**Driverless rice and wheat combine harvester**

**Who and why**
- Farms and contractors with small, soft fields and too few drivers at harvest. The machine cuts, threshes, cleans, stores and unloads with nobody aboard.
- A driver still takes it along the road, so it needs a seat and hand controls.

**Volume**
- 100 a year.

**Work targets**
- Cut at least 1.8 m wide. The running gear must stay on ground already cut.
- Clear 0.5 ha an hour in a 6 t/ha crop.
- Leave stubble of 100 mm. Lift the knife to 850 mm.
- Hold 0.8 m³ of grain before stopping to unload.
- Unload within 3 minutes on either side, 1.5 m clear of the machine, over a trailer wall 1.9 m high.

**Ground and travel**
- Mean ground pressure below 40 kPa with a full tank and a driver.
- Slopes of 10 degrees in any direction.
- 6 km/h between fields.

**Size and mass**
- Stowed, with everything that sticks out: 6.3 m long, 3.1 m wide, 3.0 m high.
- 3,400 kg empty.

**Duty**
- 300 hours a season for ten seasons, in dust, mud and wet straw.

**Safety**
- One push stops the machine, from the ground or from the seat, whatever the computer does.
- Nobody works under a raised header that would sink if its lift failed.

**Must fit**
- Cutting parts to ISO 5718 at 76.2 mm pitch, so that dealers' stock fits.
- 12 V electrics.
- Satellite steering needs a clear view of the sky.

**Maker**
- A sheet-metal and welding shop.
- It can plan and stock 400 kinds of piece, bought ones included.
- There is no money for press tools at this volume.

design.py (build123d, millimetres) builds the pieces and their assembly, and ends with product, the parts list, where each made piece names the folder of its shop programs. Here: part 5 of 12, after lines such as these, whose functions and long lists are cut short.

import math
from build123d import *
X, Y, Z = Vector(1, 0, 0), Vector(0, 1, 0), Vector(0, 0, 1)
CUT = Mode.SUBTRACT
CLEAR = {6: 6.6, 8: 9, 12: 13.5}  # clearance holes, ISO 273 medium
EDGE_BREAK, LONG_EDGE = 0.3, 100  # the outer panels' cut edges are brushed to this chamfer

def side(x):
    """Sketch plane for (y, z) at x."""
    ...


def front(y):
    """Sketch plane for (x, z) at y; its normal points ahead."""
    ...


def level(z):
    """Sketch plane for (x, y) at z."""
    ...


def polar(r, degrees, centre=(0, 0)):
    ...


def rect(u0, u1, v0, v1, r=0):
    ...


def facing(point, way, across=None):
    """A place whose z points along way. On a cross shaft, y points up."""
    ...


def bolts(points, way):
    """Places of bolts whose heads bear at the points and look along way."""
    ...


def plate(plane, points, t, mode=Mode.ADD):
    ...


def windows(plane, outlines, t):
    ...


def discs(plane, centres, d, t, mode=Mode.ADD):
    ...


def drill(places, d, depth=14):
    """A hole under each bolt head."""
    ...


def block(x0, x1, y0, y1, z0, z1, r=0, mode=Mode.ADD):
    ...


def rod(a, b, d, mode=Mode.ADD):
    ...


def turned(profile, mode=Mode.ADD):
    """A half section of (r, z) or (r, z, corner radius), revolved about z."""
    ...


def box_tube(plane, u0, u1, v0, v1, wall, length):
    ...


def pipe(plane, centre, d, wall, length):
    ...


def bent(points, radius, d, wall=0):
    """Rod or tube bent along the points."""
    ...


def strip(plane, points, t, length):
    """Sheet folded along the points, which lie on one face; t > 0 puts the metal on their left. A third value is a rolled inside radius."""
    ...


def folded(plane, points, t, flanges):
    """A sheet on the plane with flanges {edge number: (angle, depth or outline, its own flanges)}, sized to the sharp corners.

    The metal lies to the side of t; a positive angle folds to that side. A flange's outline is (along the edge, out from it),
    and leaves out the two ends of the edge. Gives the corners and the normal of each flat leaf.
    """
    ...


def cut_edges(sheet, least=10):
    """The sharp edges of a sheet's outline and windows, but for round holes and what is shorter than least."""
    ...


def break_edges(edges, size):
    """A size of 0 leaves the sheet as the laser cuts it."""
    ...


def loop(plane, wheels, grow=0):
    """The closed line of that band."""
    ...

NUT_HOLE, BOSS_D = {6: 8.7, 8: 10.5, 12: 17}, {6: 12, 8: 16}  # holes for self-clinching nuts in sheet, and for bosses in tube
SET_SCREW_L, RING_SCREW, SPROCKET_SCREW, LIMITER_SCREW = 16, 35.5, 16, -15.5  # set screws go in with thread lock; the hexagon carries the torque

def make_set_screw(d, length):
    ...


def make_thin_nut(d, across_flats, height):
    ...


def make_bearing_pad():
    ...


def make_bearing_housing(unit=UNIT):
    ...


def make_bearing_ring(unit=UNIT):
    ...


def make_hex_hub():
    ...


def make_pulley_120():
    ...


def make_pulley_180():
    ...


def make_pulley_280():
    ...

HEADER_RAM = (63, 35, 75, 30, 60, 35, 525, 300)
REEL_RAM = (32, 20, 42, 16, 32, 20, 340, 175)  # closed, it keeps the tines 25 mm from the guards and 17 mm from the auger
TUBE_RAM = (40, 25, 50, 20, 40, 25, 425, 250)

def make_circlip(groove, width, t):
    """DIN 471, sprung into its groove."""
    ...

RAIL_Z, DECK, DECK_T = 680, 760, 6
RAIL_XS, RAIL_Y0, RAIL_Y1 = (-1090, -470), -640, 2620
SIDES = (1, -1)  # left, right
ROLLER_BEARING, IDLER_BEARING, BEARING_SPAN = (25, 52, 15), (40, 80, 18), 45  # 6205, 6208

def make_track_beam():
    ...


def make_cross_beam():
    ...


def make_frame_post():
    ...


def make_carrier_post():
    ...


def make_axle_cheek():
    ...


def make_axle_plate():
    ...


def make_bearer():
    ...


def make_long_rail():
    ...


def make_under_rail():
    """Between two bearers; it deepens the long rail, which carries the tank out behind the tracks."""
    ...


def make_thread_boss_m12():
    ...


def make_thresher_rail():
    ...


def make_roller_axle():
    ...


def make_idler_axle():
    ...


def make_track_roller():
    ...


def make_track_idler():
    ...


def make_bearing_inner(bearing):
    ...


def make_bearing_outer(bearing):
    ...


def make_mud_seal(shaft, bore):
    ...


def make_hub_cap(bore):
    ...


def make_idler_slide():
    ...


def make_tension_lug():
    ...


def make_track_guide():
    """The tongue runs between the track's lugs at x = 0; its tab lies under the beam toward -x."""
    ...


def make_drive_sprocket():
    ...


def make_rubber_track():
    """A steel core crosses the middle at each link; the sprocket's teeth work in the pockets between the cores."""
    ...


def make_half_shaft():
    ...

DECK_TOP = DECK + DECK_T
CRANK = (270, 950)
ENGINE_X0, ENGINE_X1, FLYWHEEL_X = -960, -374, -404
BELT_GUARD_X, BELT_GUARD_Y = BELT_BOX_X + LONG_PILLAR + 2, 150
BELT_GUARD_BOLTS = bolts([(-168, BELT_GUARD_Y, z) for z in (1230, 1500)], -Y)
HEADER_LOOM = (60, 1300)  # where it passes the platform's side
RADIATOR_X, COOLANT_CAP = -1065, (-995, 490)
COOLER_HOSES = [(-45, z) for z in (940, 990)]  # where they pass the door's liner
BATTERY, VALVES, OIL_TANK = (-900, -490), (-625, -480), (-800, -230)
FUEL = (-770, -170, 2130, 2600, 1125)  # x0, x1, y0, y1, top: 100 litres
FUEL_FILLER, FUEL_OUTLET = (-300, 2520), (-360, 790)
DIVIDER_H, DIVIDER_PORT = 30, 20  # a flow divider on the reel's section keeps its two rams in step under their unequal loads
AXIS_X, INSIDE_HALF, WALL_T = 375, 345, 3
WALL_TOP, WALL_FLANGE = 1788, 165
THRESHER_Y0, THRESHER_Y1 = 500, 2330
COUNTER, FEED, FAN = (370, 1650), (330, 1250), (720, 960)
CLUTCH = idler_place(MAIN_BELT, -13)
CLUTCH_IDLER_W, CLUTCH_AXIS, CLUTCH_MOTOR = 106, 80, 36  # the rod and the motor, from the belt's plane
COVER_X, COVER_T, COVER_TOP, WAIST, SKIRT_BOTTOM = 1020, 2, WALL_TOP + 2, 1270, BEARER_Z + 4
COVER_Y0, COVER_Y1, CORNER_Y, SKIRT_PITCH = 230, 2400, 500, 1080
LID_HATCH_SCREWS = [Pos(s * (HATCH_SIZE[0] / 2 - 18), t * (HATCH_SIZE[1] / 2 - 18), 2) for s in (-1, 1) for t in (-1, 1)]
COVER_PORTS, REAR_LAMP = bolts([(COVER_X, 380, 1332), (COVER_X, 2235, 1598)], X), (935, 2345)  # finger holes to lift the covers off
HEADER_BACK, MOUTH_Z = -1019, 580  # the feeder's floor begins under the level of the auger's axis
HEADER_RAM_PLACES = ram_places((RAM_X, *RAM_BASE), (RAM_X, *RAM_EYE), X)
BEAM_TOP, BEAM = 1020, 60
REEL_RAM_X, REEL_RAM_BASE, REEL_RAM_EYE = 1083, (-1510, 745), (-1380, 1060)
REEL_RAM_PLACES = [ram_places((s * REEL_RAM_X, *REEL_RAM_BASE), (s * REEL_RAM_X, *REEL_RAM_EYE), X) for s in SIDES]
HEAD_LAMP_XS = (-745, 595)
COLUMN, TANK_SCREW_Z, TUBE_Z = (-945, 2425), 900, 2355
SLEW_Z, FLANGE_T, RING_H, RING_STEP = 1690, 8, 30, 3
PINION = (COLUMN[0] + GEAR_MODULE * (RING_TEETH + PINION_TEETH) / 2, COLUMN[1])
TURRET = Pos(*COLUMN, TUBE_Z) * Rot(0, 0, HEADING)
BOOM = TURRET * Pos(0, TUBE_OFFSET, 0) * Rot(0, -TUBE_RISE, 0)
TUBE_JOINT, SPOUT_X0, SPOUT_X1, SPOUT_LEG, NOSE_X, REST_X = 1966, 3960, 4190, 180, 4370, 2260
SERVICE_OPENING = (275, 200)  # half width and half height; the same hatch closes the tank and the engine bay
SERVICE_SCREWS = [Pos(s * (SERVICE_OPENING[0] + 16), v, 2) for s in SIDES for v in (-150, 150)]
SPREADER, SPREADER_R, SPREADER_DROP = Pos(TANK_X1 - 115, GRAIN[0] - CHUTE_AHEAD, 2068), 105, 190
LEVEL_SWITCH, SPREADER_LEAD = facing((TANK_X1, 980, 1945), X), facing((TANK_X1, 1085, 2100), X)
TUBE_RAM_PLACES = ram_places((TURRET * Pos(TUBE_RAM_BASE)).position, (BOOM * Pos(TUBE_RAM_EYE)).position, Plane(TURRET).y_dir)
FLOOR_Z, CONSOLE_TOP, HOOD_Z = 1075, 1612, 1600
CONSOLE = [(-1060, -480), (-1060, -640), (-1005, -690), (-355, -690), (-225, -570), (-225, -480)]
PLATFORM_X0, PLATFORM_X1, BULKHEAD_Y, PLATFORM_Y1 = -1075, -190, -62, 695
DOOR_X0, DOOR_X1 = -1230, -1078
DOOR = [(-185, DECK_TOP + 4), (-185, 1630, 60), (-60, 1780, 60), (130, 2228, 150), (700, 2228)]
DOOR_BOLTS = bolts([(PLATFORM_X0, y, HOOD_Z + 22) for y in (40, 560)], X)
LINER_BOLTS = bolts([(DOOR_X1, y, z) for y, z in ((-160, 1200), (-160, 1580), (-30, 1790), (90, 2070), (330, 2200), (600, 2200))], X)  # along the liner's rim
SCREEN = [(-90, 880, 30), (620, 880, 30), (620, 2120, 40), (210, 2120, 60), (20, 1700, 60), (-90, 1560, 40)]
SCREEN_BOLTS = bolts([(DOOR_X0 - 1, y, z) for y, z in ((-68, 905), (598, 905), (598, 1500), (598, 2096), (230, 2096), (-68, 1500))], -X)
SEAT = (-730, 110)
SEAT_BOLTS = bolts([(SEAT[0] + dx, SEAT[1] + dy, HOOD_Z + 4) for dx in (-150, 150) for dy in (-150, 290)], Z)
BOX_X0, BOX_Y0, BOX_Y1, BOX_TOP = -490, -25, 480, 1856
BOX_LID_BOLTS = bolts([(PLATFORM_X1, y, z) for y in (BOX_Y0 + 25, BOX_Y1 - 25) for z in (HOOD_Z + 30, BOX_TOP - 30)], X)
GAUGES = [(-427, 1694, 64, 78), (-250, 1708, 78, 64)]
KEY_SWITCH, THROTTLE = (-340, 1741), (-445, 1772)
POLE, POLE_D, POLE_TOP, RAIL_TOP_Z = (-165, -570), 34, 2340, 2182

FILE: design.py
HANDRAIL = [(-1040, -590, CONSOLE_TOP + 3), (-1040, -590, 1848), (-819, -590, 1848), (-620, -590, RAIL_TOP_Z), (POLE[0] - 25, -590, RAIL_TOP_Z)]
MIRROR_ARM = [(-1067, -600, 1470), (-1067, -600, 1744), (-1284, -600, 1744)]
RIGHT_MIRROR = Pos(MIRROR_ARM[2][0] - 10, MIRROR_ARM[2][1] + 26, MIRROR_ARM[2][2])
GRAB_HANDLE = [(-1185, -185, 1300), (-1185, -240, 1300), (-1185, -240, 1600), (-1185, -185, 1600)]
JOYSTICK, LEVERS, LEVER_H = (-960, -545), [(-285, -340), (-200, -130)], 250
JOYSTICK_BOLTS = bolts([(JOYSTICK[0] + dx, JOYSTICK[1], CONSOLE_TOP + 7) for dx in (-52, 52)], Z)
LEVER_BOLTS = bolts([(x, y + dy, HOOD_Z + 4) for x, y in LEVERS for dy in (-45, 45)], Z)
CONSOLE_BACK, STOP_BUTTON = CONSOLE[0][1] + 6, (-420, 1550)
GROUND_STOPS = [facing((COVER_X, 440, 1400), X), facing((CONSOLE[0][0], -560, 1400), -X)]  # at chest height, one on each side
CANOPY_POST_XS, BEAM_POST_X, CANOPY_POST_Y, CANOPY_POST_L = (-956, -510), POLE[0] - 45, 665, 740
CANOPY_RAIL_DROPS = (125, 250)  # two more rails between the posts, under the one that carries the antenna
ROD_ANTENNAS = [(380, 65), (160, 0), (20, 65), (-120, 0)]  # y, and how far it is raised on its stud
ANTENNA_STUD = 77
BEAM_UPPER = RAIL_TOP_Z + 20
MAST_FEET, MAST_L = [(-817, CANOPY_POST_Y, 2200), (POLE[0], -330, BEAM_UPPER)], 470  # the masts lift the GNSS antennas over the precleaner
GNSS = [(x, y, z + MAST_L) for x, y, z in MAST_FEET]
CAMERA_W, CAMERA_WALL = 84, 3
CAMERA = [(34, 0), (34, 190), (-118, 190), (-112, 118), (-45, 0)]
LENSES = [facing((0, -115.5, 160), (0, -72, -6), X), facing((0, -87, 74), (0, -118, -67), X)]
CAMERA_AT = Pos(*POLE, POLE_TOP)
CAMERA_SCREWS = bolts([(x, 37, z) for x in (-32, 32) for z in (50, 178)], Y)
BEACON, BEACON_BOX_H = (905, 335), 105
BEACON_BOX = Pos(*BEACON, COVER_TOP)
LAMP_ARM_X, LAMP_ARM_Y = 25, -60
DISPLAY_Y, MAST_HOLE = -450, (-250, 620)
LOOM_WINDOWS = [Pos(-340, 428, HOOD_Z), facing((-340, BULKHEAD_Y, 1410), -Y)]
SERVICE_HOLE, OIL_CAP = 110, (OIL_TANK[0] - 110, OIL_TANK[1])  # plugged holes over the oil and coolant fillers
# Hatches on wing screws: under the seat for dipstick, filters and fan belt, behind it for turbocharger and exhaust
ENGINE_HATCHES = [(facing((-745, BULKHEAD_Y, 1335), -Y), *SERVICE_OPENING), (Pos(-660, 540, HOOD_Z), 115, 78)]  # the opening's middle, half width and half height
HATCH_SCREWS = [SERVICE_SCREWS, LID_HATCH_SCREWS]
# One folded step serves three times: twice on the rail for boarding, at 550 and 810, and as the footrest, 440 under the cushion
STEP_L, STEP_W, STEP_H, STEP_T, STEP_HOLES = 300, 115, 215, 5, (50, 100)
BOARDING, FOOTREST = Pos(RAIL_XS[0] - 25 - STEP_W / 2, -350, 0), Pos(SEAT[0], -400, FLOOR_Z)
STEPS = [BOARDING * Pos(0, 0, DECK) * Rot(180, 0, 90), BOARDING * Pos(0, STEP_T, 810 - STEP_H) * Rot(0, 0, 90), FOOTREST]
# Ram locks are laid over the rods of the raised header and reel before anyone works under them; they are stowed under the footrest
HEADER_LOCK, REEL_LOCK, LOCK_HOLE = (50, 60, 5, 265), (30, 40, 4, 165), (10, 60)  # channel: width, height, wall, length; its screw, from the edge and from the end
LOCK_STOWAGE = [(-1, STEP_HOLES[0], HEADER_LOCK), *[(1, z, REEL_LOCK) for z in STEP_HOLES]]
LOCK_SCREWS = [FOOTREST * facing((s * STEP_L / 2, 0, z), X * s) for s, z, _ in LOCK_STOWAGE]
RAM_LOCKS = [FOOTREST * Plane((s * (STEP_L / 2 - STEP_T - w / 2), s * (length / 2 - LOCK_HOLE[1]), z + LOCK_HOLE[0] - h), X * s, Y * -s).location for s, z, (w, h, _, length) in LOCK_STOWAGE]


def make_step(edge=EDGE_BREAK):
    half = STEP_L / 2
    with BuildPart() as step:
        strip(front(STEP_W / 2), [(-half, 0), (-half, STEP_H), (half, STEP_H), (half, 0)], -STEP_T, STEP_W)
        discs(level(STEP_H), [(45 * k, v) for k in range(-2, 3) for v in (-25, 25)], 16, -STEP_T, CUT)
        discs(side(-half), [(0, z) for z in STEP_HOLES], CLEAR[6], STEP_L, CUT)
        break_edges(cut_edges(step), edge)
    return step.part


def ram_lock(size):
    """Its back lies on the rod, between the barrel and the eye; the wing screw then goes in behind the rod and keeps it there."""
    w, h, wall, length = size
    with BuildPart() as lock:
        plate(level(-length / 2), rect(-w / 2, w / 2, 0, h), length)
        plate(level(-length / 2), rect(wall - w / 2, w / 2 - wall, wall, h), length, CUT)
        drill([facing((w / 2, h - LOCK_HOLE[0], length / 2 - LOCK_HOLE[1]), X)], 6, wall)
    return lock.part


def make_header_ram_lock():
    return ram_lock(HEADER_LOCK)


def make_reel_ram_lock():
    return ram_lock(REEL_LOCK)


def make_post_foot():
    with BuildPart() as foot:
        plate(level(0), rect(-22, 62, -24, 24, 4), 6)
        discs(level(0), [(45, 0)], CLEAR[8], 6, CUT)
    return foot.part


def square_post(length):
    with BuildPart() as post:
        box_tube(level(0), -20, 20, -20, 20, 3, length)
    return post.part


def make_platform_post():
    return square_post(FLOOR_Z - 4 - DECK_TOP - 6)


def make_canopy_post():
    return square_post(CANOPY_POST_L)


def make_platform_floor():
    rim = [(PLATFORM_X0, -640), (-1010, -692), (-490, -692), (-490, -676), (-478, -676), (-478, -692), (-353, -692), (PLATFORM_X1, -545), (PLATFORM_X1, BULKHEAD_Y + 3), (PLATFORM_X0, BULKHEAD_Y + 3)]
    with BuildPart() as floor:
        folded(level(FLOOR_Z), rim, -4, {1: (90, 48)})
        discs(level(FLOOR_Z), [OIL_CAP], SERVICE_HOLE, -4, CUT)
    return floor.part


def make_front_console():
    with BuildPart() as console:
        strip(level(FLOOR_Z), CONSOLE, 2, CONSOLE_TOP - FLOOR_Z)
        windows(front(CONSOLE[2][1]), [rect(x, x + 7, 1157, 1236, 3.5) for x in range(-455, -380, 17)], -2)
        drill(GROUND_STOPS[1:], 22.3)
    return console.part


def make_console_top():
    rim = [(-1060, CONSOLE_BACK), (-1060, -644), (-1006, -695), (-353, -695), (-221, -572), (-225, -490), (-225, CONSOLE_BACK)]
    with BuildPart() as top:
        folded(level(CONSOLE_TOP + 3), rim, -3, {6: (90, 280)})
        discs(front(CONSOLE_BACK), [STOP_BUTTON], 22.3, 3, CUT)
        discs(level(CONSOLE_TOP), [JOYSTICK], 30, 3, CUT)
        drill(JOYSTICK_BOLTS, NUT_HOLE[6])
    return top.part


def loom_window(grow):
    return rect(-83 - grow, 83 + grow, -33 - grow, 33 + grow, 18 + grow)


def make_edge_guard():
    with BuildPart() as guard:
        plate(level(0), loom_window(0), -3)
        plate(level(0), loom_window(4), 2)
        plate(level(-3), loom_window(4), -2)
        plate(level(2), loom_window(-3), -7, CUT)
    return guard.part


def make_engine_hood():
    """A wing behind the side console reaches up to the thresher's flange, and shuts the main pulley and the clutch off from the seat."""
    wing_x, wing_y = PLATFORM_X1 + 14, THRESHER_Y0 - 4
    roof = [(PLATFORM_X0, BULKHEAD_Y), (PLATFORM_X1, BULKHEAD_Y), (PLATFORM_X1, wing_y), (wing_x, wing_y), (wing_x, PLATFORM_Y1), (PLATFORM_X0, PLATFORM_Y1)]
    with BuildPart() as hood:
        folded(level(HOOD_Z), roof, -3, {0: (90, HOOD_Z - FLOOR_Z), 3: (-90, WALL_TOP - HOOD_Z, {1: (90, 36)}), 5: (-90, 40)})
        windows(level(HOOD_Z), [rect(BEAM_POST_X - 20.1, BEAM_POST_X + 20.1, CANOPY_POST_Y - 20.1, CANOPY_POST_Y + 20.1, 6)], -3)
        windows(Plane(LOOM_WINDOWS[0]), [loom_window(0)], -3)
        discs(level(HOOD_Z), [MAST_HOLE], 40, -3, CUT)
        discs(level(HOOD_Z), [COOLANT_CAP], SERVICE_HOLE, -3, CUT)
        windows(Plane(LOOM_WINDOWS[1]), [loom_window(0)], -3)
        for (place, w, h), screws in zip(ENGINE_HATCHES, HATCH_SCREWS):
            windows(Plane(place), [rect(-w, w, -h, h, 25)], -3)
            drill([place * screw for screw in screws], NUT_HOLE[6])
        drill(SEAT_BOLTS + CONTROLLER_BOLTS + RELAY_BOLTS, NUT_HOLE[6], 20)
        drill(DOOR_BOLTS, CLEAR[6])
    return hood.part


def make_platform_side():
    rear = BELT_GUARD_Y + 4
    with BuildPart() as panel:
        folded(side(PLATFORM_X1), [(-478, FLOOR_Z), (-60, FLOOR_Z), (rear - 14, 1176), (rear - 14, 1190), (rear, 1190), (rear, 1536), (rear - 14, 1536), (rear - 14, 1550), (COVER_Y0, 1550), (COVER_Y0, HOOD_Z - 3), (-478, HOOD_Z - 3)], 2, {4: (90, 36)})
        discs(side(PLATFORM_X1), [HEADER_LOOM], 20, 2, CUT)
        drill(BELT_GUARD_BOLTS, NUT_HOLE[6])
    return panel.part


def make_lever_shelf():
    with BuildPart() as shelf:
        plate(level(HOOD_Z), [(-222, -605, 8), (-135, -605, 15), (-135, BULKHEAD_Y - 2, 10), (-330, BULKHEAD_Y - 2, 5), (-330, CONSOLE_BACK, 5), (-222, CONSOLE_BACK)], -3)
        discs(level(HOOD_Z), [POLE], POLE_D - 8, -3, CUT)
        discs(level(HOOD_Z), LEVERS, 24, -3, CUT)
        drill(LEVER_BOLTS, NUT_HOLE[6])
    return shelf.part


def make_side_console():
    with BuildPart() as box:
        strip(side(BOX_X0 + 3), [(BOX_Y0, HOOD_Z), (BOX_Y0, BOX_TOP, 10), (BOX_Y1, BOX_TOP, 10), (BOX_Y1, HOOD_Z)], -2, PLATFORM_X1 - BOX_X0 - 8)
        windows(front(BOX_Y0), [rect(x - w / 2 + 5, x + w / 2 - 5, z - h / 2 + 5, z + h / 2 - 5, 3) for x, z, w, h in GAUGES], -2)
        discs(front(BOX_Y0), [KEY_SWITCH, THROTTLE], 22.3, -2, CUT)
    return box.part


def box_outline():
    return [(BOX_Y0, HOOD_Z), (BOX_Y1, HOOD_Z), (BOX_Y1, BOX_TOP, 12), (BOX_Y0, BOX_TOP, 12)]


def make_console_frame():
    with BuildPart() as frame:
        plate(side(PLATFORM_X1 - 5), box_outline(), 3)
        windows(side(PLATFORM_X1 - 5), [[(BOX_Y0 + 42, HOOD_Z + 12, 10), (BOX_Y1 - 42, HOOD_Z + 12, 10), (BOX_Y1 - 42, BOX_TOP - 20, 10), (BOX_Y0 + 42, BOX_TOP - 20, 10)]], 3)
        drill(BOX_LID_BOLTS, NUT_HOLE[6])
    return frame.part


def make_console_lid():
    with BuildPart() as lid:
        plate(side(PLATFORM_X1 - 2), rect(BOX_Y0 + 5, BOX_Y1 - 5, HOOD_Z + 5, BOX_TOP - 5, 8), 2)
        drill(BOX_LID_BOLTS, CLEAR[6])
    return lid.part


def make_panel_gauge(w, h):
    with BuildPart() as gauge:
        plate(front(0), rect(-w / 2, w / 2, -h / 2, h / 2, 5), 8)
        plate(front(0), rect(5 - w / 2, w / 2 - 5, 5 - h / 2, h / 2 - 5, 3), -30)
        windows(front(-8), [rect(12 - w / 2, w / 2 - 12, 14 - h / 2, h / 2 - 14, 2)], -2)
    return gauge.part


def make_panel_switch(head, high):
    """For a 22 mm hole, IEC 60947-5-1; the panel's face is z = 0."""
    with BuildPart() as switch:
        turned([(0, -45), (11, -45), (11, 0), (15, 0), (15, 6), (9, 8), (9, high - 16), (head / 2, high - 14), (head / 2, high, min(8, head / 4)), (0, high)])
    return switch.part


def make_joystick():
    boot = [(44 - 2.6 * k - 5 * (k % 2), 6 + 9 * k) for k in range(11)]
    with BuildPart() as stick:
        plate(level(0), rect(-64, 64, -44, 44, 30), 4)
        turned([(0, 0), (44, 0), *boot, (15, 140), (8, 150), (8, 205), (15, 212), (21, 288, 8), (0, 290)])
        discs(level(0), [(-52, 0), (52, 0)], CLEAR[6], 4, CUT)
    return stick.part


def make_control_lever():
    with BuildPart() as lever:
        plate(level(0), rect(-22, 22, -58, 58, 10), 4)
        block(-16, 16, -30, 30, 0, 28, 3)
        discs(level(0), [(0, 0)], 11, LEVER_H)
        discs(level(0), [(0, -45), (0, 45)], CLEAR[6], 4, CUT)
    return lever.part


def make_lever_grip(d, bottom, top):
    """The lever ends at z = 0."""
    with BuildPart() as grip:
        turned([(5.5, bottom), (8, bottom), (d / 3, top - 25), (d / 2, top - 15, 4), (d / 2, top, 6), (0, top), (0, 0), (5.5, 0)])
    return grip.part


def make_seat():
    back = Plane((0, 175, 95), X, (0, -math.cos(0.17), math.sin(0.17)))
    with BuildPart() as chair:
        plate(level(50), rect(-228, 228, -195, 215, 70), 82)
        fillet(chair.edges().group_by(Axis.Z)[-1] + chair.edges().group_by(Axis.Z)[0], 34)
        with BuildPart(mode=Mode.PRIVATE) as rest:
            plate(back, [(-225, 0, 30), (225, 0, 30), (182, 328, 95), (-182, 328, 95)], -85)
            fillet([e for f in rest.faces().sort_by(Axis(back.origin, back.z_dir))[::len(rest.faces()) - 1] for e in f.edges()], 26)
            windows(back, [rect(-150, 150, 205, 211), rect(-3, 3, 45, 200), rect(-132, -126, 45, 200), rect(126, 132, 45, 200)], -5)  # seams
        add(rest.part)
        for s in SIDES:
            add(Solid.make_cone(40, 24, 190, Plane((s * 190, 150, 100), Y.cross(Vector(-s * 0.14, 0.22, 1)), (-s * 0.14, 0.22, 1))))  # bolsters
            block(s * 150 - 18, s * 150 + 18, -168, 308, 0, 4)
            block(s * 150 - 18, s * 150 + 18, -125, 210, 0, 60)
        discs(level(0), [(dx, dy) for dx in (-150, 150) for dy in (-150, 290)], CLEAR[6], 4, CUT)
    return chair.part


def make_handrail():
    with BuildPart() as rail:
        bent(HANDRAIL, 60, 27, 2.5)
    return rail.part


def make_right_mirror_arm():
    with BuildPart() as arm:
        bent(MIRROR_ARM, 22, 14)
    return arm.part


def make_grab_handle():
    with BuildPart() as handle:
        bent(GRAB_HANDLE, 25, 14)
    return handle.part


def make_camera_pole():
    with BuildPart() as pole:
        pipe(level(HOOD_Z), POLE, POLE_D, 3, POLE_TOP + 40 - HOOD_Z)
    return pole.part


def make_antenna_beam():
    x = POLE[0]
    with BuildPart() as beam:
        strip(front(CANOPY_POST_Y + 20), [(x - 25, RAIL_TOP_Z - 20), (x - 25, BEAM_UPPER), (x + 25, BEAM_UPPER), (x + 25, RAIL_TOP_Z - 20)], -3, CANOPY_POST_Y + 20 - POLE[1] + 45)
        discs(level(BEAM_UPPER), [POLE], POLE_D + 0.5, -3, CUT)
        discs(level(BEAM_UPPER), [(x, y) for y, _ in ROD_ANTENNAS] + [(x, DISPLAY_Y)], 12.5, -3, CUT)
    return beam.part


def make_rod_antenna(high):
    with BuildPart() as antenna:
        turned([(0, -ANTENNA_STUD), (6, -ANTENNA_STUD), (6, 0), (13, 0), (13, 25), (8, 35), (6, high, 4), (0, high)])
    return antenna.part


def make_gnss_antenna():
    with BuildPart() as antenna:
        turned([(0, -10), (8, -10), (8, 0), (16, 0), (16, 30), (74, 48), (74, 58, 4), (45, 76, 80), (0, 80)])
    return antenna.part


def make_antenna_mast():
    """Round bar, its top tapped for the antenna's stud."""
    with BuildPart() as mast:
        discs(level(0), [(0, 0)], 30, MAST_L)
        discs(level(MAST_L), [(0, 0)], 16, -25, CUT)
    return mast.part


def make_gnss_bar():
    with BuildPart() as bar:
        box_tube(side(CANOPY_POST_XS[0] + 20), CANOPY_POST_Y - 20, CANOPY_POST_Y + 20, MAST_FEET[0][2] - 40, MAST_FEET[0][2], 5, CANOPY_POST_XS[1] - CANOPY_POST_XS[0] - 40)
    return bar.part


def make_display():
    """A terminal that hangs by its ball arm from a stud at the origin."""
    screen = Pos(-70, 0, -128) * Rot(-20, 0, -50)
    slab = Solid.make_box(170, 34, 125, Plane((-85, -17, -62)))
    with BuildPart() as display:
        turned([(0, 12), (6, 12), (6, 0), (14, 0), (14, -45), (0, -45)])
        rod((0, 0, -35), screen.position, 30)
        with Locations((0, 0, -38)):
            Sphere(21)
        add(slab.fillet(10, slab.edges()).moved(screen))
    return display.part


def make_camera_housing():
    half, w = CAMERA_W / 2, CAMERA_WALL
    with BuildPart() as housing:
        plate(side(-half), CAMERA, CAMERA_W)
        fillet([e for e in housing.edges() if e.center().Y < 33], 4)
        offset(amount=-w, openings=housing.faces().sort_by(Axis.Y)[-1])
        block(-half, half, -130, -112, 186, 190)  # visor
        discs(level(0), [(0, 0)], POLE_D + 10, 38)
        discs(level(0), [(0, 0)], POLE_D, 38, CUT)
        for screw in CAMERA_SCREWS:
            at = screw.position
            block(*sorted((at.X - math.copysign(6, at.X), math.copysign(half - 1, at.X))), 16, 34, at.Z - 6, at.Z + 6)
        drill(CAMERA_SCREWS, 2.3, 13)
        drill([lens * Pos(0, 0, 3) for lens in LENSES], 36, 9)
    return housing.part


def make_camera_back():
    with BuildPart() as back:
        plate(front(34), rect(-CAMERA_W / 2, CAMERA_W / 2, 0, 190, 4), -3)
        drill(CAMERA_SCREWS, 3.4)
    return back.part


def make_camera_module():
    with BuildPart() as module:
        turned([(0, -34), (18, -34), (18, 0), (20, 0), (20, 4), (14, 4), (12, 1), (0, 2)])
    return module.part


def make_beacon_box():
    with BuildPart() as box:
        folded(front(-45), rect(-45, 45, 0, BEACON_BOX_H), -3, {1: (90, 90), 2: (90, 90), 3: (90, 70)})  # the inner side is shorter
        discs(level(BEACON_BOX_H), [(0, 0)], 12.5, -3, CUT)
    return box.part


def make_lamp_arm():
    with BuildPart() as arm:
        strip(side(LAMP_ARM_X - 20), [(-45, 70), (-45, 18), (LAMP_ARM_Y - BEACON[1] - 22, 18)], -5, 40)
        discs(level(18), [(LAMP_ARM_X, LAMP_ARM_Y - BEACON[1])], CLEAR[8], 5, CUT)
    return arm.part


def make_beacon_base():
    with BuildPart() as base:
        turned([(0, -12), (6, -12), (6, 0), (14, 0), (14, 6), (11, 8), (11, 72), (48, 78), (52, 140), (0, 140)])
    return base.part


def make_beacon_lens():
    with BuildPart() as lens:
        turned([(0, 140), (52, 140), (48, 236, 22), (0, 238)])
    return lens.part


def make_marker_lamp():
    with BuildPart() as lamp:
        turned([(0, 0), (42, 0), (38, 32, 14), (0, 34)])
    return lamp.part


def make_door_rim(edge=EDGE_BREAK):
    with BuildPart() as rim:
        strip(side(DOOR_X0 + 2), [(DOOR[0][0], DOOR[0][1] + 4), *DOOR[1:-1], (DOOR[-1][0] - 4, DOOR[-1][1])], -2, DOOR_X1 - DOOR_X0 - 5)
        break_edges(cut_edges(rim), edge)
    return rim.part


def door_outline():
    return [(*p[:2], p[2] + 2 * (k != 2)) if len(p) > 2 else p for k, p in enumerate(DOOR)] + [(DOOR[-1][0], DOOR[0][1])]


def make_door_panel(edge=EDGE_BREAK):
    """Its flanges close the door's rear and bottom, so that the fan draws through the screen."""
    (y0, z0), (y1, z1), depth = DOOR[0], DOOR[-1], DOOR_X1 - DOOR_X0 - 2
    with BuildPart() as panel:
        folded(side(DOOR_X0 - 1), rect(y0, y1 + 3, z0 - 3, z1), 3, {0: (90, depth - 21), 1: (90, depth)})
        plate(side(DOOR_X0 - 1), [(y0, z0 - 3), *door_outline()[1:-2], (y1 + 3, z1), (y1 + 3, z0 - 3)], depth, Mode.INTERSECT)
        windows(side(DOOR_X0 - 1), [rect(-45, 575, 930, 1480, 30), [(-30, 1530, 20), (575, 1530, 30), (575, 2070, 30), (245, 2070, 40), (65, 1670, 40)]], 3)
        drill(SCREEN_BOLTS, NUT_HOLE[6])
        break_edges(cut_edges(panel), edge)
    return panel.part


def make_door_liner(edge=EDGE_BREAK):
    with BuildPart() as liner:
        plate(side(DOOR_X1 - 3), door_outline(), 3)
        windows(side(DOOR_X1 - 3), [[(-15, 700), (555, 700), (555, 1572, 20), (-15, 1572, 20)]], 3)
        discs(side(DOOR_X1 - 3), COOLER_HOSES, 26, 3, CUT)
        drill(DOOR_BOLTS + LINER_BOLTS, NUT_HOLE[6])
        break_edges(cut_edges(liner), edge)
    return liner.part


def make_door_screen():
    """Perforated sheet that keeps chaff off the radiator; its 2 mm holes are left undrawn"""
    with BuildPart() as screen:
        plate(side(DOOR_X0 - 1), SCREEN, -1.5)
        drill([b * Pos(0, 0, 1.5) for b in SCREEN_BOLTS], CLEAR[6])
    return screen.part


# ---------------------------------------------------------------- electrics in the side console

BOARD_L, BOARD_W, BOARD_T, BOARD_INSET, BOARD_LIFT = 160, 100, 1.6, 5, 12
BOARD_HOLES = [(sx * (BOARD_L / 2 - BOARD_INSET), sy * (BOARD_W / 2 - BOARD_INSET)) for sx in SIDES for sy in SIDES]
CONTROLLER, COMPUTER = Pos(-345, 130, HOOD_Z), (-345, 310)
CASE_L, CASE_W, CASE_H = 180, 120, 30
CONTROLLER_BOLTS = [CONTROLLER * Pos(s * (CASE_L / 2 + 22), 0, 4) for s in SIDES] + bolts([(COMPUTER[0] + s * 102, COMPUTER[1], HOOD_Z + 4) for s in SIDES], Z)
CASE_SCREWS = [Pos(s * (CASE_L / 2 + 4), v, CASE_H + 3) for s in SIDES for v in (-30, 30)]
RELAYS, RELAY_H = Pos(-345, 30, HOOD_Z), 48
RELAY_BOLTS = [RELAYS * Pos(s * 82, 0, 4) for s in SIDES]


def make_controller_case():
    with BuildPart() as case:
        plate(level(0), rect(-CASE_L / 2 - 33, CASE_L / 2 + 33, -14, 14, 8), 4)
        plate(level(0), rect(-CASE_L / 2, CASE_L / 2, -CASE_W / 2, CASE_W / 2, 8), CASE_H)
        discs(level(0), [tuple(s.position) for s in CASE_SCREWS], 11, CASE_H)
        plate(level(3), rect(3 - CASE_L / 2, CASE_L / 2 - 3, 3 - CASE_W / 2, CASE_W / 2 - 3, 5), CASE_H, CUT)
        discs(level(3), BOARD_HOLES, 8, BOARD_LIFT - 3)
        discs(level(3), BOARD_HOLES, 2.3, BOARD_LIFT, CUT)
        discs(level(0), [(s * (CASE_L / 2 + 22), 0) for s in SIDES], CLEAR[6], 5, CUT)
        drill(CASE_SCREWS, 2.3, 13)
    return case.part


def make_controller_lid():
    with BuildPart() as lid:
        plate(level(CASE_H), rect(-CASE_L / 2 - 10, CASE_L / 2 + 10, -CASE_W / 2, CASE_W / 2, 8), 3)
        windows(level(CASE_H), [rect(-72, 72, s * 41 - 9, s * 41 + 9, 8) for s in SIDES], 3)
        drill(CASE_SCREWS, 3.4)
    return lid.part


def make_vehicle_board():
    with BuildPart() as board:
        plate(level(0), rect(-BOARD_L / 2, BOARD_L / 2, -BOARD_W / 2, BOARD_W / 2), BOARD_T)
        discs(level(0), BOARD_HOLES, 3.2, BOARD_T, CUT)
    return board.part


def make_tapping_screw():
    with BuildPart() as screw:
        turned([(0, -9.5), (1.45, -9.5), (1.45, 0), (2.8, 0), (2.8, 2.2, 1), (0, 2.2)])
    return screw.part


def make_navigation_computer():
    with BuildPart() as computer:
        block(-115, 115, -40, 40, 0, 4)
        block(-88, 88, -65, 65, 0, 62, 4)
        windows(level(62), [rect(x, x + 6, -70, 70) for x in range(-75, 75, 12)], -8)
        discs(level(0), [(-102, 0), (102, 0)], CLEAR[6], 5, CUT)
    return computer.part


def make_relay_box():
    with BuildPart() as box:
        plate(level(0), rect(-94, 94, -14, 14, 8), 4)
        block(-68, 68, -26, 26, 0, RELAY_H, 3)
        block(-60, 60, -22, 4, RELAY_H - 4, RELAY_H + 10, 2)  # the fuses' lid
        discs(level(0), [(s * 82, 0) for s in SIDES], CLEAR[6], 4, CUT)
    return box.part



LOOM_Y = LOOM_WINDOWS[0].position.Y  # the looms leave the side console through the hood's window here
PLUG_Z = HOOD_Z + CASE_H - 3
STARTER_Z = 977


def on(body, *points):
    return [(body, tuple(p.position if isinstance(p, Location) else p)) for p in points]


def cable(d, *route, finish="black rubber"):
    """Straight runs between the points, each corner eased; a bare point is on the frame."""
    stations = [(p[0], Vector(p[1])) if len(tuple(p)) == 2 else ("frame", Vector(p)) for p in route]
    through = []
    for k, ((body, a), (next_body, b)) in enumerate(zip(stations, stations[1:])):
        way, ease = (b - a).normalized(), min(5 * d, 0.45 * (b - a).length)
        through += [[body, a + way * ease * (k > 0), way], [next_body, b - way * ease * (k < len(stations) - 2), way]]
    return {"d": d, "finish": finish, "through": [[body, [round(v, 1) for v in at], [round(v, 3) for v in way]] for body, at, way in through]}


def from_computer(x, z):
    """From a socket on the computer's back, down through the hood."""
    return [(x, COMPUTER[1] + 65, HOOD_Z + 35), (x, LOOM_Y, HOOD_Z + 35), (x, LOOM_Y, z)]


def from_plug(x, row):
    """Up from a plug of the vehicle board."""
    at = CONTROLLER.position + Vector(x, 41 * row)
    return [(at.X, at.Y, PLUG_Z), (at.X, at.Y, PLUG_Z + 75)]


def from_relays(x, rise):
    """Up from a terminal of the relay box."""
    at = RELAYS.position + Vector(x, 15, RELAY_H)
    return [tuple(at), tuple(at + Z * rise)]


def from_valve(section, z, outlet=0):
    """Up from a section's port, or from the flow divider's outlet 1 or -1."""
    at = (VALVES[0] + outlet * DIVIDER_PORT, VALVES[1] + 50 * section - 75)
    return [(*at, DECK_TOP + 122 + abs(outlet) * DIVIDER_H), (*at, z)]


def to_ram(name, size, places):
    x, z = size[4] / 2 + 36, size[2] / 2 + 10
    return on(f"{name} barrel", places[0] * Pos(x, 0, z + 45), places[0] * Pos(x, 0, z))

def wiring():
    key = Vector(KEY_SWITCH[0], BOX_Y0 + 45, KEY_SWITCH[1])
    lamp_y, lamp_z = HEADER_BACK + 17, BEAM_TOP + 140
    beacon = (*BEACON, COVER_TOP + BEACON_BOX_H - 12)
    to_rear = [(-330, 600, 1540), (-340, 900, 1350), (-340, 2080, 1350)]
    on_feeder = [(-100, -200, 900), (30, 120, 1050), *on("header", (70, -100, 1050), (70, -760, 1010), (60, -985, 1040))]
    return [
        cable(12, (-775, -540, 999), (-775, -540, 1045), (-570, -300, 1045), (-560, 70, 1045), (-560, 70, STARTER_Z), finish="#b0201a rubber"),
        cable(12, (-1025, -540, 999), (-1025, -540, 1045), (-1003, -360, 1045), (-1003, -40, 1045), (-890, 40, 960), (-890, 105, 960)),
        cable(8, (-790, 65, 1150), (-620, 65, 1150), (-595, 70, STARTER_Z), finish="#b0201a rubber"),
        cable(8, (-615, 70, STARTER_Z), (-615, 45, 1005), (-625, 0, 990), (-660, 5, 925), (-875, 5, 925), (-875, -70, 900), (-875, -70, DECK_TOP + 28), finish="#b0201a rubber"),
        cable(8, (-925, -70, DECK_TOP + 28), (-925, -70, 900), (-900, -2, 900), (-560, -2, 900), (-530, -2, 1080), (-405, 30, 1200), (-405, 30, 1540), (-405, LOOM_Y, 1540), (-405, LOOM_Y, 1760), *from_relays(-55, 112)[::-1]),
        cable(5, (-520, 70, STARTER_Z), (-520, 70, 1010), (-512, 12, 1085), (-396, 37, 1200), (-396, 37, 1532), (-398, LOOM_Y + 16, 1532), (-398, LOOM_Y + 16, 1772), *from_relays(42, 124)[::-1], finish="#b0201a rubber"),
        cable(4, *from_relays(5, 93), key),
        cable(6, *from_relays(-40, 54), *from_plug(-42, -1)[::-1]),
        cable(10, *from_relays(55, 95), (-280, 205, 1743), (-280, 205, HOOD_Z + 45), (-280, COMPUTER[1] - 65, HOOD_Z + 45)),
        cable(4, *from_relays(-28, 40), *from_plug(-60, -1)[::-1]),
        cable(5, *from_plug(0, -1), (-345, 215, PLUG_Z + 75), (-345, 215, HOOD_Z + 40), (-345, COMPUTER[1] - 65, HOOD_Z + 40)),
        cable(10, *from_plug(-18, 1), (-390, LOOM_Y, PLUG_Z + 75), (-390, LOOM_Y, 1520), (-385, -15, 1520), (-460, -20, 1030), (-480, -405, 1010), (-480, -405, DECK_TOP + 80), (VALVES[0] + 90, -405, DECK_TOP + 80)),
        *[cable(6, *from_plug(x, 1), (CONTROLLER.position.X + x, 200, PLUG_Z + 85), (-369.3, 232, PLUG_Z + 75)) for x in (-54, 18, 54)],
        cable(4, (-445, 20, 1772), (-445, 70, 1772), (-400, 215, 1735), (-385, 215, HOOD_Z + 40), (-385, COMPUTER[1] - 65, HOOD_Z + 40)),
        cable(5, (-427, 5, 1694), (-427, 45, 1694), (-410, 100, 1730), (-378, 215, 1730), (-315, 215, 1725), (-315, 215, HOOD_Z + 40), (-315, COMPUTER[1] - 65, HOOD_Z + 40)),
        cable(8, *from_computer(-372, 1500), (-368, -15, 1500), (-370, -20, 1030), (-370, -420, 1010), (-370, -420, 890)),
        cable(6, *from_computer(-360, 1480), (-480, 330, 1470), (-560, 270, 1470), (-560, 270, 1430)),
        cable(6, *from_plug(42, -1), (-235, 130, PLUG_Z + 75), (-235, 400, PLUG_Z + 75), (-270, LOOM_Y, 1660), (-270, LOOM_Y, 1500), (-275, 20, 1410), (-275, -300, 1410), (-300, -440, 1300), (-330, -560, 1300), (-400, -580, 1480), (*JOYSTICK, 1520), (*JOYSTICK, CONSOLE_TOP + 3)),
        cable(5, *from_computer(-381, 1497), (-274, 20, 1399), (-274, -70, 1399), (-275, -110, 1410)),
        *[cable(4, (-275, -110, 1410), (x - 12, y, 1500), (x, y, 1560), (x, y, HOOD_Z)) for x, y in LEVERS],
        cable(6, *from_relays(-15, 70), (-455, 130, PLUG_Z + 75), (-455, 400, PLUG_Z + 75), (-414, 445, 1660), (-414, 445, 1565), (-420, 60, 1565), (-400, -10, 1420), (-400, -300, 1420), (-420, -440, 1300), (-420, -560, 1300), (STOP_BUTTON[0], -570, STOP_BUTTON[1]), (STOP_BUTTON[0], CONSOLE_BACK - 45, STOP_BUTTON[1])),
        cable(4, (STOP_BUTTON[0], -500, 1300), (-500, -560, 1400), (GROUND_STOPS[1] * Pos(0, 0, -45)).position),
        cable(6, *from_computer(-284, 1480), (-290, 20, 1425), (-290, -150, 1425), (-207, -440, 1520), (-207, -520, 1520), (*POLE, 1540), (*POLE, POLE_TOP + 150), (CAMERA_AT * LENSES[0] * Pos(0, 0, -34)).position),
        cable(4, *from_computer(-277, 1473), (-282, 20, 1432), (-282, -150, 1432), (-201, -440, 1527), (-201, -514, 1527), (POLE[0] + 6, POLE[1] - 4, 1547), (POLE[0] + 6, POLE[1] - 4, POLE_TOP + 105),
              *[(CAMERA_AT * LENSES[1] * Pos(0, 0, z)).position for z in (-55, -34)]),
        *[cable(3, *from_computer(-392 - 4 * k, 1560 - 4 * k), (*at, 1560 - 4 * k), (*at, 2060), (POLE[0] + 9 + 3 * k, 570, 2120), (POLE[0] + 9 + 3 * k, 500, BEAM_UPPER - 18),
                (POLE[0] + 9 + 3 * k, y + 30, BEAM_UPPER - 18), (POLE[0] + 18, y, BEAM_UPPER - 11), (POLE[0] + 6, y, BEAM_UPPER - 11))
          for k, (y, _) in enumerate(ROD_ANTENNAS) for at in [polar(8, 30 * k - 45, MAST_HOLE)]],
        cable(4, (GNSS[0][0] + 40, MAST_HOLE[1], 2140), (-1030, MAST_HOLE[1], 2140), (-1030, MAST_HOLE[1], 2209), (-1030, 728, 2209)),
        cable(10, *from_computer(-298, 1535), (*MAST_HOLE, 1535), (*MAST_HOLE, 2060), (POLE[0] - 14, 570, 2120), (POLE[0] - 14, 500, BEAM_UPPER - 18), (POLE[0] - 14, DISPLAY_Y + 60, BEAM_UPPER - 18),
              (POLE[0], DISPLAY_Y + 14, BEAM_UPPER - 18)),
        cable(5, *from_computer(-310, 1575), (MAST_HOLE[0] - 10, MAST_HOLE[1], 1575), (MAST_HOLE[0] - 10, MAST_HOLE[1], 2140), (GNSS[0][0], MAST_HOLE[1], 2140), (GNSS[0][0], MAST_HOLE[1], GNSS[0][2] + 15), (GNSS[0][0], GNSS[0][1] - 16, GNSS[0][2] + 15)),
        cable(7, *from_computer(-320, 1530), (-178, 300, 1490), (-176, 248, 1520), (-176, 248, 1745), (BEACON[0], 248, 1745), (*BEACON, 1745), (*BEACON, 1805), (BEACON[0] - 24, BEACON[1], 1845), beacon),
        cable(4, *from_relays(30, 70), (-222, 130, 1718), (-222, 400, 1718), (-264, LOOM_Y, 1670), (-264, LOOM_Y, 1540), (-184, 310, 1500), (-180, 258, 1530), (-180, 258, 1755), (COVER_X - 75, 258, 1755),
              (COVER_X - 75, GROUND_STOPS[0].position.Y, 1755), *[(GROUND_STOPS[0] * Pos(0, 0, z)).position for z in (-75, -45)]),
        cable(4, (*BEACON, 1780), (*BEACON, COVER_TOP + 20), (BEACON[0] + 20, BEACON[1] + 60, COVER_TOP + 12), (BEACON[0] + 58, BEACON[1] + 60, COVER_TOP + 8), (BEACON[0] + 56, 20, COVER_TOP + 10), (BEACON[0] + LAMP_ARM_X, 30, COVER_TOP + 80), (BEACON[0] + LAMP_ARM_X, LAMP_ARM_Y + 45, COVER_TOP + 80)),
        cable(6, *from_computer(-329, 1545), (-270, 600, 1470), (-190, 690, 1420), (-200, 1000, 1300), (CLUTCH * Pos(590, 0, CLUTCH_MOTOR)).position, (CLUTCH * Pos(530, 0, CLUTCH_MOTOR)).position),
        cable(8, *from_computer(-338, 1540), *to_rear, (PINION[0] + 35, 2100, 1500), (PINION[0] + 35, 2110, SLEW_Z - 50), (PINION[0] + 35, PINION[1] - 230, SLEW_Z - 50)),
        cable(5, (-340, 960, 1350), (-330, 980, 1450), *[(LEVEL_SWITCH * Pos(0, 0, z)).position for z in (55, 24)]),
        cable(6, (-340, 1000, 1350), (-335, 1085, 1450), *[(SPREADER_LEAD * Pos(0, 0, z)).position for z in (50, -60)], (SPREADER * Pos(*polar(36, -55), 40)).position),
        cable(5, (MAST_HOLE[0] - 10, MAST_HOLE[1], 2100), (GNSS[1][0] - 33, 570, 2170), (GNSS[1][0] - 33, GNSS[1][1], 2170), (GNSS[1][0] - 33, GNSS[1][1], GNSS[1][2] + 15), (GNSS[1][0] - 16, GNSS[1][1], GNSS[1][2] + 15)),
        cable(4, to_rear[-1], (-210, 2300, 1600), (-170, REAR_LAMP[1], COVER_TOP + 12), (REAR_LAMP[0] - 40, REAR_LAMP[1], COVER_TOP + 12)),
        cable(14, to_rear[-1], (-700, 2250, 1400), (-850, 2560, 1560), (-900, 2680, 1680), *on("tube slew", TURRET * Pos(-290, 120, -330), TURRET * Pos(-240, 200, 20)),
              *on("tube lift", *[BOOM * Pos(x, 0, z) for x, z in ((-60, 150), (60, 150), (200, 113), (300, 113), (400, 104), (TUBE_JOINT - 110, 104), (TUBE_JOINT - 20, 135), (TUBE_JOINT + 20, 135), (TUBE_JOINT + 110, 108), (SPOUT_X1 - 2, 114), (SPOUT_X1 + 19, 96), (SPOUT_X1 + 19, -34))])),
        cable(7, *from_computer(-349, 1460), (-300, *HEADER_LOOM), (-60, *HEADER_LOOM), (50, 115, 1230), *on("header", (78, 0, 1150), (78, -760, 1030), (60, -1000, 1060), (HEAD_LAMP_XS[0] + 40, -1000, 1040), (HEAD_LAMP_XS[0], lamp_y + 35, lamp_z), (HEAD_LAMP_XS[0], lamp_y, lamp_z))),
        cable(5, *on("header", (60, -1000, 1060), (HEAD_LAMP_XS[1] - 40, -995, 1060), (HEAD_LAMP_XS[1], lamp_y + 35, lamp_z), (HEAD_LAMP_XS[1], lamp_y, lamp_z))),
        cable(4, *from_computer(-291, 1560), (-190, 300, 1505), (-176, 239, 1530), (-176, 239, 1735), (AXIS_X, 239, 1735), (AXIS_X, COUNTER[0], 1735), (AXIS_X, COUNTER[0], COUNTER[1] + 67.5)),
        cable(4, (GAUGES[1][0], BOX_Y0 + 30, GAUGES[1][1]), (GAUGES[1][0], 60, GAUGES[1][1]), key + Vector(0, 40, -25), key - Z * 7),
        # oil; the leads of the rams' potentiometers and of the unloader's encoder share a sleeve with their hoses and are drawn as one with them
        cable(25, (-740, OIL_TANK[1] + 105, 860), (-740, -30, 860), (-740, -30, 1020), (-740, 35, 1020)),
        cable(16, (-690, 35, 1050), (-690, -60, 1045), (-595, -130, 1020), (-590, -350, 1000), (-590, -350, DECK_TOP + 40), (-610, VALVES[1] + 100, DECK_TOP + 40)),
        cable(16, (-645, VALVES[1] + 100, DECK_TOP + 40), (-645, OIL_TANK[1] - 105, DECK_TOP + 40)),
        # the hydrostat's charge pump draws from the tank, and its case drains through the cooler back to it
        cable(16, (OIL_TANK[0] + 190, -300, 795), (-435, -300, 795)),
        cable(16, (-400, -280, 810), (-400, -280, 940), (-400, *COOLER_HOSES[0]), (-1150, *COOLER_HOSES[0]), (-1125, CRANK[0] - 190, COOLER_HOSES[0][1])),
        cable(16, (-1125, CRANK[0] - 190, 1200), (-1150, -45, 1200), (-1150, *COOLER_HOSES[1]), (-940, *COOLER_HOSES[1]), (-940, OIL_TANK[1] + 105, COOLER_HOSES[1][1])),
        cable(14, *from_valve(0, 980), (-150, -555, 940), (-100, -200, 700), (60, 300, 545), *to_ram("header ram", HEADER_RAM, HEADER_RAM_PLACES)),
        cable(12, *from_valve(1, 990, 1), (-170, -505, 960), *on_feeder, *on("header", (-960, -970, 940), (-1060, -945, 860), (-REEL_RAM_X, -1250, 840)), *to_ram("right reel ram", REEL_RAM, REEL_RAM_PLACES[1])),
        cable(12, *from_valve(1, 1008, -1), (-170, -490, 987), (-95, -200, 917), (30, 110, 1070), *on("header", (50, -100, 1082), (72, -760, 1052), (90, -985, 1046), (860, -985, 1045), (1000, -975, 900), (1050, -970, 860), (REEL_RAM_X, -1250, 840)), *to_ram("left reel ram", REEL_RAM, REEL_RAM_PLACES[0])),
        cable(12, *from_valve(2, 935), (-460, -455, 935), (-462, -150, 800), (-462, 560, 790), (-350, 660, 1000), (-345, 2090, 1230), (-480, 2330, 1180), (-560, 2600, 1220), (-500, 2620, 1700), *to_ram("tube ram", TUBE_RAM, TUBE_RAM_PLACES)),  # it hangs in a loop behind the column, which the slewing tube takes up
        cable(16, *from_valve(3, 915), (-560, -360, 900), (-485, -150, 830), (-485, 60, 795), (-485, 570, 795), (-560, 635, 1020), (COLUMN[0], 635, 1020), (COLUMN[0], 635, TANK_SCREW_Z + 56)),
        cable(16, (COLUMN[0], 665, TANK_SCREW_Z + 56), (COLUMN[0], 665, 1050), (-500, 665, 1050), (-506, 570, 815), (-506, 60, 815), (-560, -40, 830), (-650, -60, 860), (-650, OIL_TANK[1] + 105, 860)),
        # coolant and fuel
        cable(38, (RADIATOR_X + 35, 330, 1480), (-950, 330, 1480), (-912, 360, 1350)),
        cable(38, (RADIATOR_X + 35, 190, 880), (ENGINE_X0 + 30, 190, 880)),
        cable(10, (FUEL_OUTLET[0], FUEL[2] - 60, FUEL_OUTLET[1]), (FUEL_OUTLET[0], 650, 790), (-512, 620, 776), (-512, -10, 776), (-500, -25, 1060), (-500, CRANK[0] - 165, 1060)),  # along the deck to the engine's cool side
    ]

# ---------------------------------------------------------------- the machine

STEEL, S355, C45, IRON = "mild steel S235", "structural steel S355", "steel C45", "cast iron"
ALLOY, WEAR = "alloy steel 42CrMo4", "wear steel 450 HB"
YELLOW, WHITE, GREY, DARK = "#e6c619 paint", "#e2dfd5 paint", "#8d8d8b paint", "#30343b paint"
THREAD_PITCH = {6: 1, 8: 1.25, 10: 1.5, 12: 1.75, 16: 2, 22: 1}
WORKING_BAR, RELIEF_BAR = 140, 160


def copies(name, first, last):
    return [f"{name}-{k}" for k in range(first, last + 1)]


def thread(d, start, end, male=False):
    return {"male": male, "d": d, "pitch": THREAD_PITCH[d], "from": list(start), "to": list(end)}


def hinge(name, on, at, axis, **more):
    """A hinge that moves the body of its own name."""
    return {"name": name, "type": "hinge", "on": on, "moves": name, "at": list(at), "axis": list(axis), **more}


def slide(name, on, at, axis, travel, **more):
    return {**hinge(name, on, at, axis, **more), "type": "slide", "range": list(travel)}


def ram_joints(name, on, places, axis, size):
    """The barrel swings on its pin, and the rod slides in it over the ram's stroke."""
    closed, stroke = size[6:]
    out = round((places[1].position - places[0].position).length - closed, 1)
    return [hinge(f"{name} barrel", on, places[0].position, axis), slide(f"{name} rod", f"{name} barrel", places[1].position, Plane(places[0]).x_dir, (-out, stroke - out))]


def ram_torque(size, places, pivot, axis, count=1):
    """Rated and peak N m that rams give about a pivot."""
    lever = abs((places[1].position - Vector(pivot)).cross(Plane(places[0]).x_dir).dot(axis))
    return {key: round(count * bar / 10 * math.pi * size[0] ** 2 / 4 * lever / 1000) for key, bar in (("rated", WORKING_BAR), ("peak", RELIEF_BAR))}


def belted(follows, drive, wheel, driver, belt, **more):
    return {"follows": follows, "drive": drive, "between": [wheel, driver], "belt": belt, **more}


def banded_belt(drive):
    _, wheels, ribs = drive
    length = round(loop(side(0), wheels).length, -1)
    return {"bought": f"banded cogged narrow V-belt {ribs} XPB, datum length {length:.0f}", "material": "rubber", "finish": "black rubber", "grams": round(0.24 * ribs * length), "flexible": True}


def geared(follows, drive, ratio, wheel, driver, **more):
    return {"follows": follows, "drive": drive, "ratio": ratio, "between": [wheel, driver], **more}


if __name__ == "__main__":
    bearing_pad = make_bearing_pad()
    hex_hub = make_hex_hub()
    set_screw = make_set_screw(8, SET_SCREW_L)
    ring_screw = make_set_screw(6, 6)
    stud_nut = make_thin_nut(12, 18, 6)
    switch_nut = make_thin_nut(22, 27, 6)
    bearing_housing = make_bearing_housing()
    bearing_ring = make_bearing_ring()
    pulley_120 = make_pulley_120()
    pulley_180 = make_pulley_180()
    pulley_280 = make_pulley_280()
    track_beam = make_track_beam()
    cross_beam = make_cross_beam()
    frame_post = make_frame_post()
    carrier_post = make_carrier_post()
    bearer = make_bearer()
    under_rail = make_under_rail()
    long_rail = make_long_rail()
    thresher_rail = make_thresher_rail()
    idler_slide = make_idler_slide()
    thread_boss_m12 = make_thread_boss_m12()
    axle_cheek = make_axle_cheek()
    track_guide = make_track_guide()
    axle_plate = make_axle_plate()
    tension_lug = make_tension_lug()
    roller_axle = make_roller_axle()
    idler_axle = make_idler_axle()
    track_roller = make_track_roller()
    track_idler = make_track_idler()
    drive_sprocket = make_drive_sprocket()
    roller_bearing_inner = make_bearing_inner(ROLLER_BEARING)
    roller_bearing_outer = make_bearing_outer(ROLLER_BEARING)
    idler_bearing_inner = make_bearing_inner(IDLER_BEARING)
    idler_bearing_outer = make_bearing_outer(IDLER_BEARING)
    idler_seal = make_mud_seal(50, 80)
    idler_cap = make_hub_cap(80)
    idler_circlip = make_circlip(37.5, 4.4, 1.75)
    mud_seal = make_mud_seal(32, 52)
    hub_cap = make_hub_cap(52)
    axle_circlip = make_circlip(23.9, 3, 1.2)
    rubber_track = make_rubber_track()
    half_shaft = make_half_shaft()
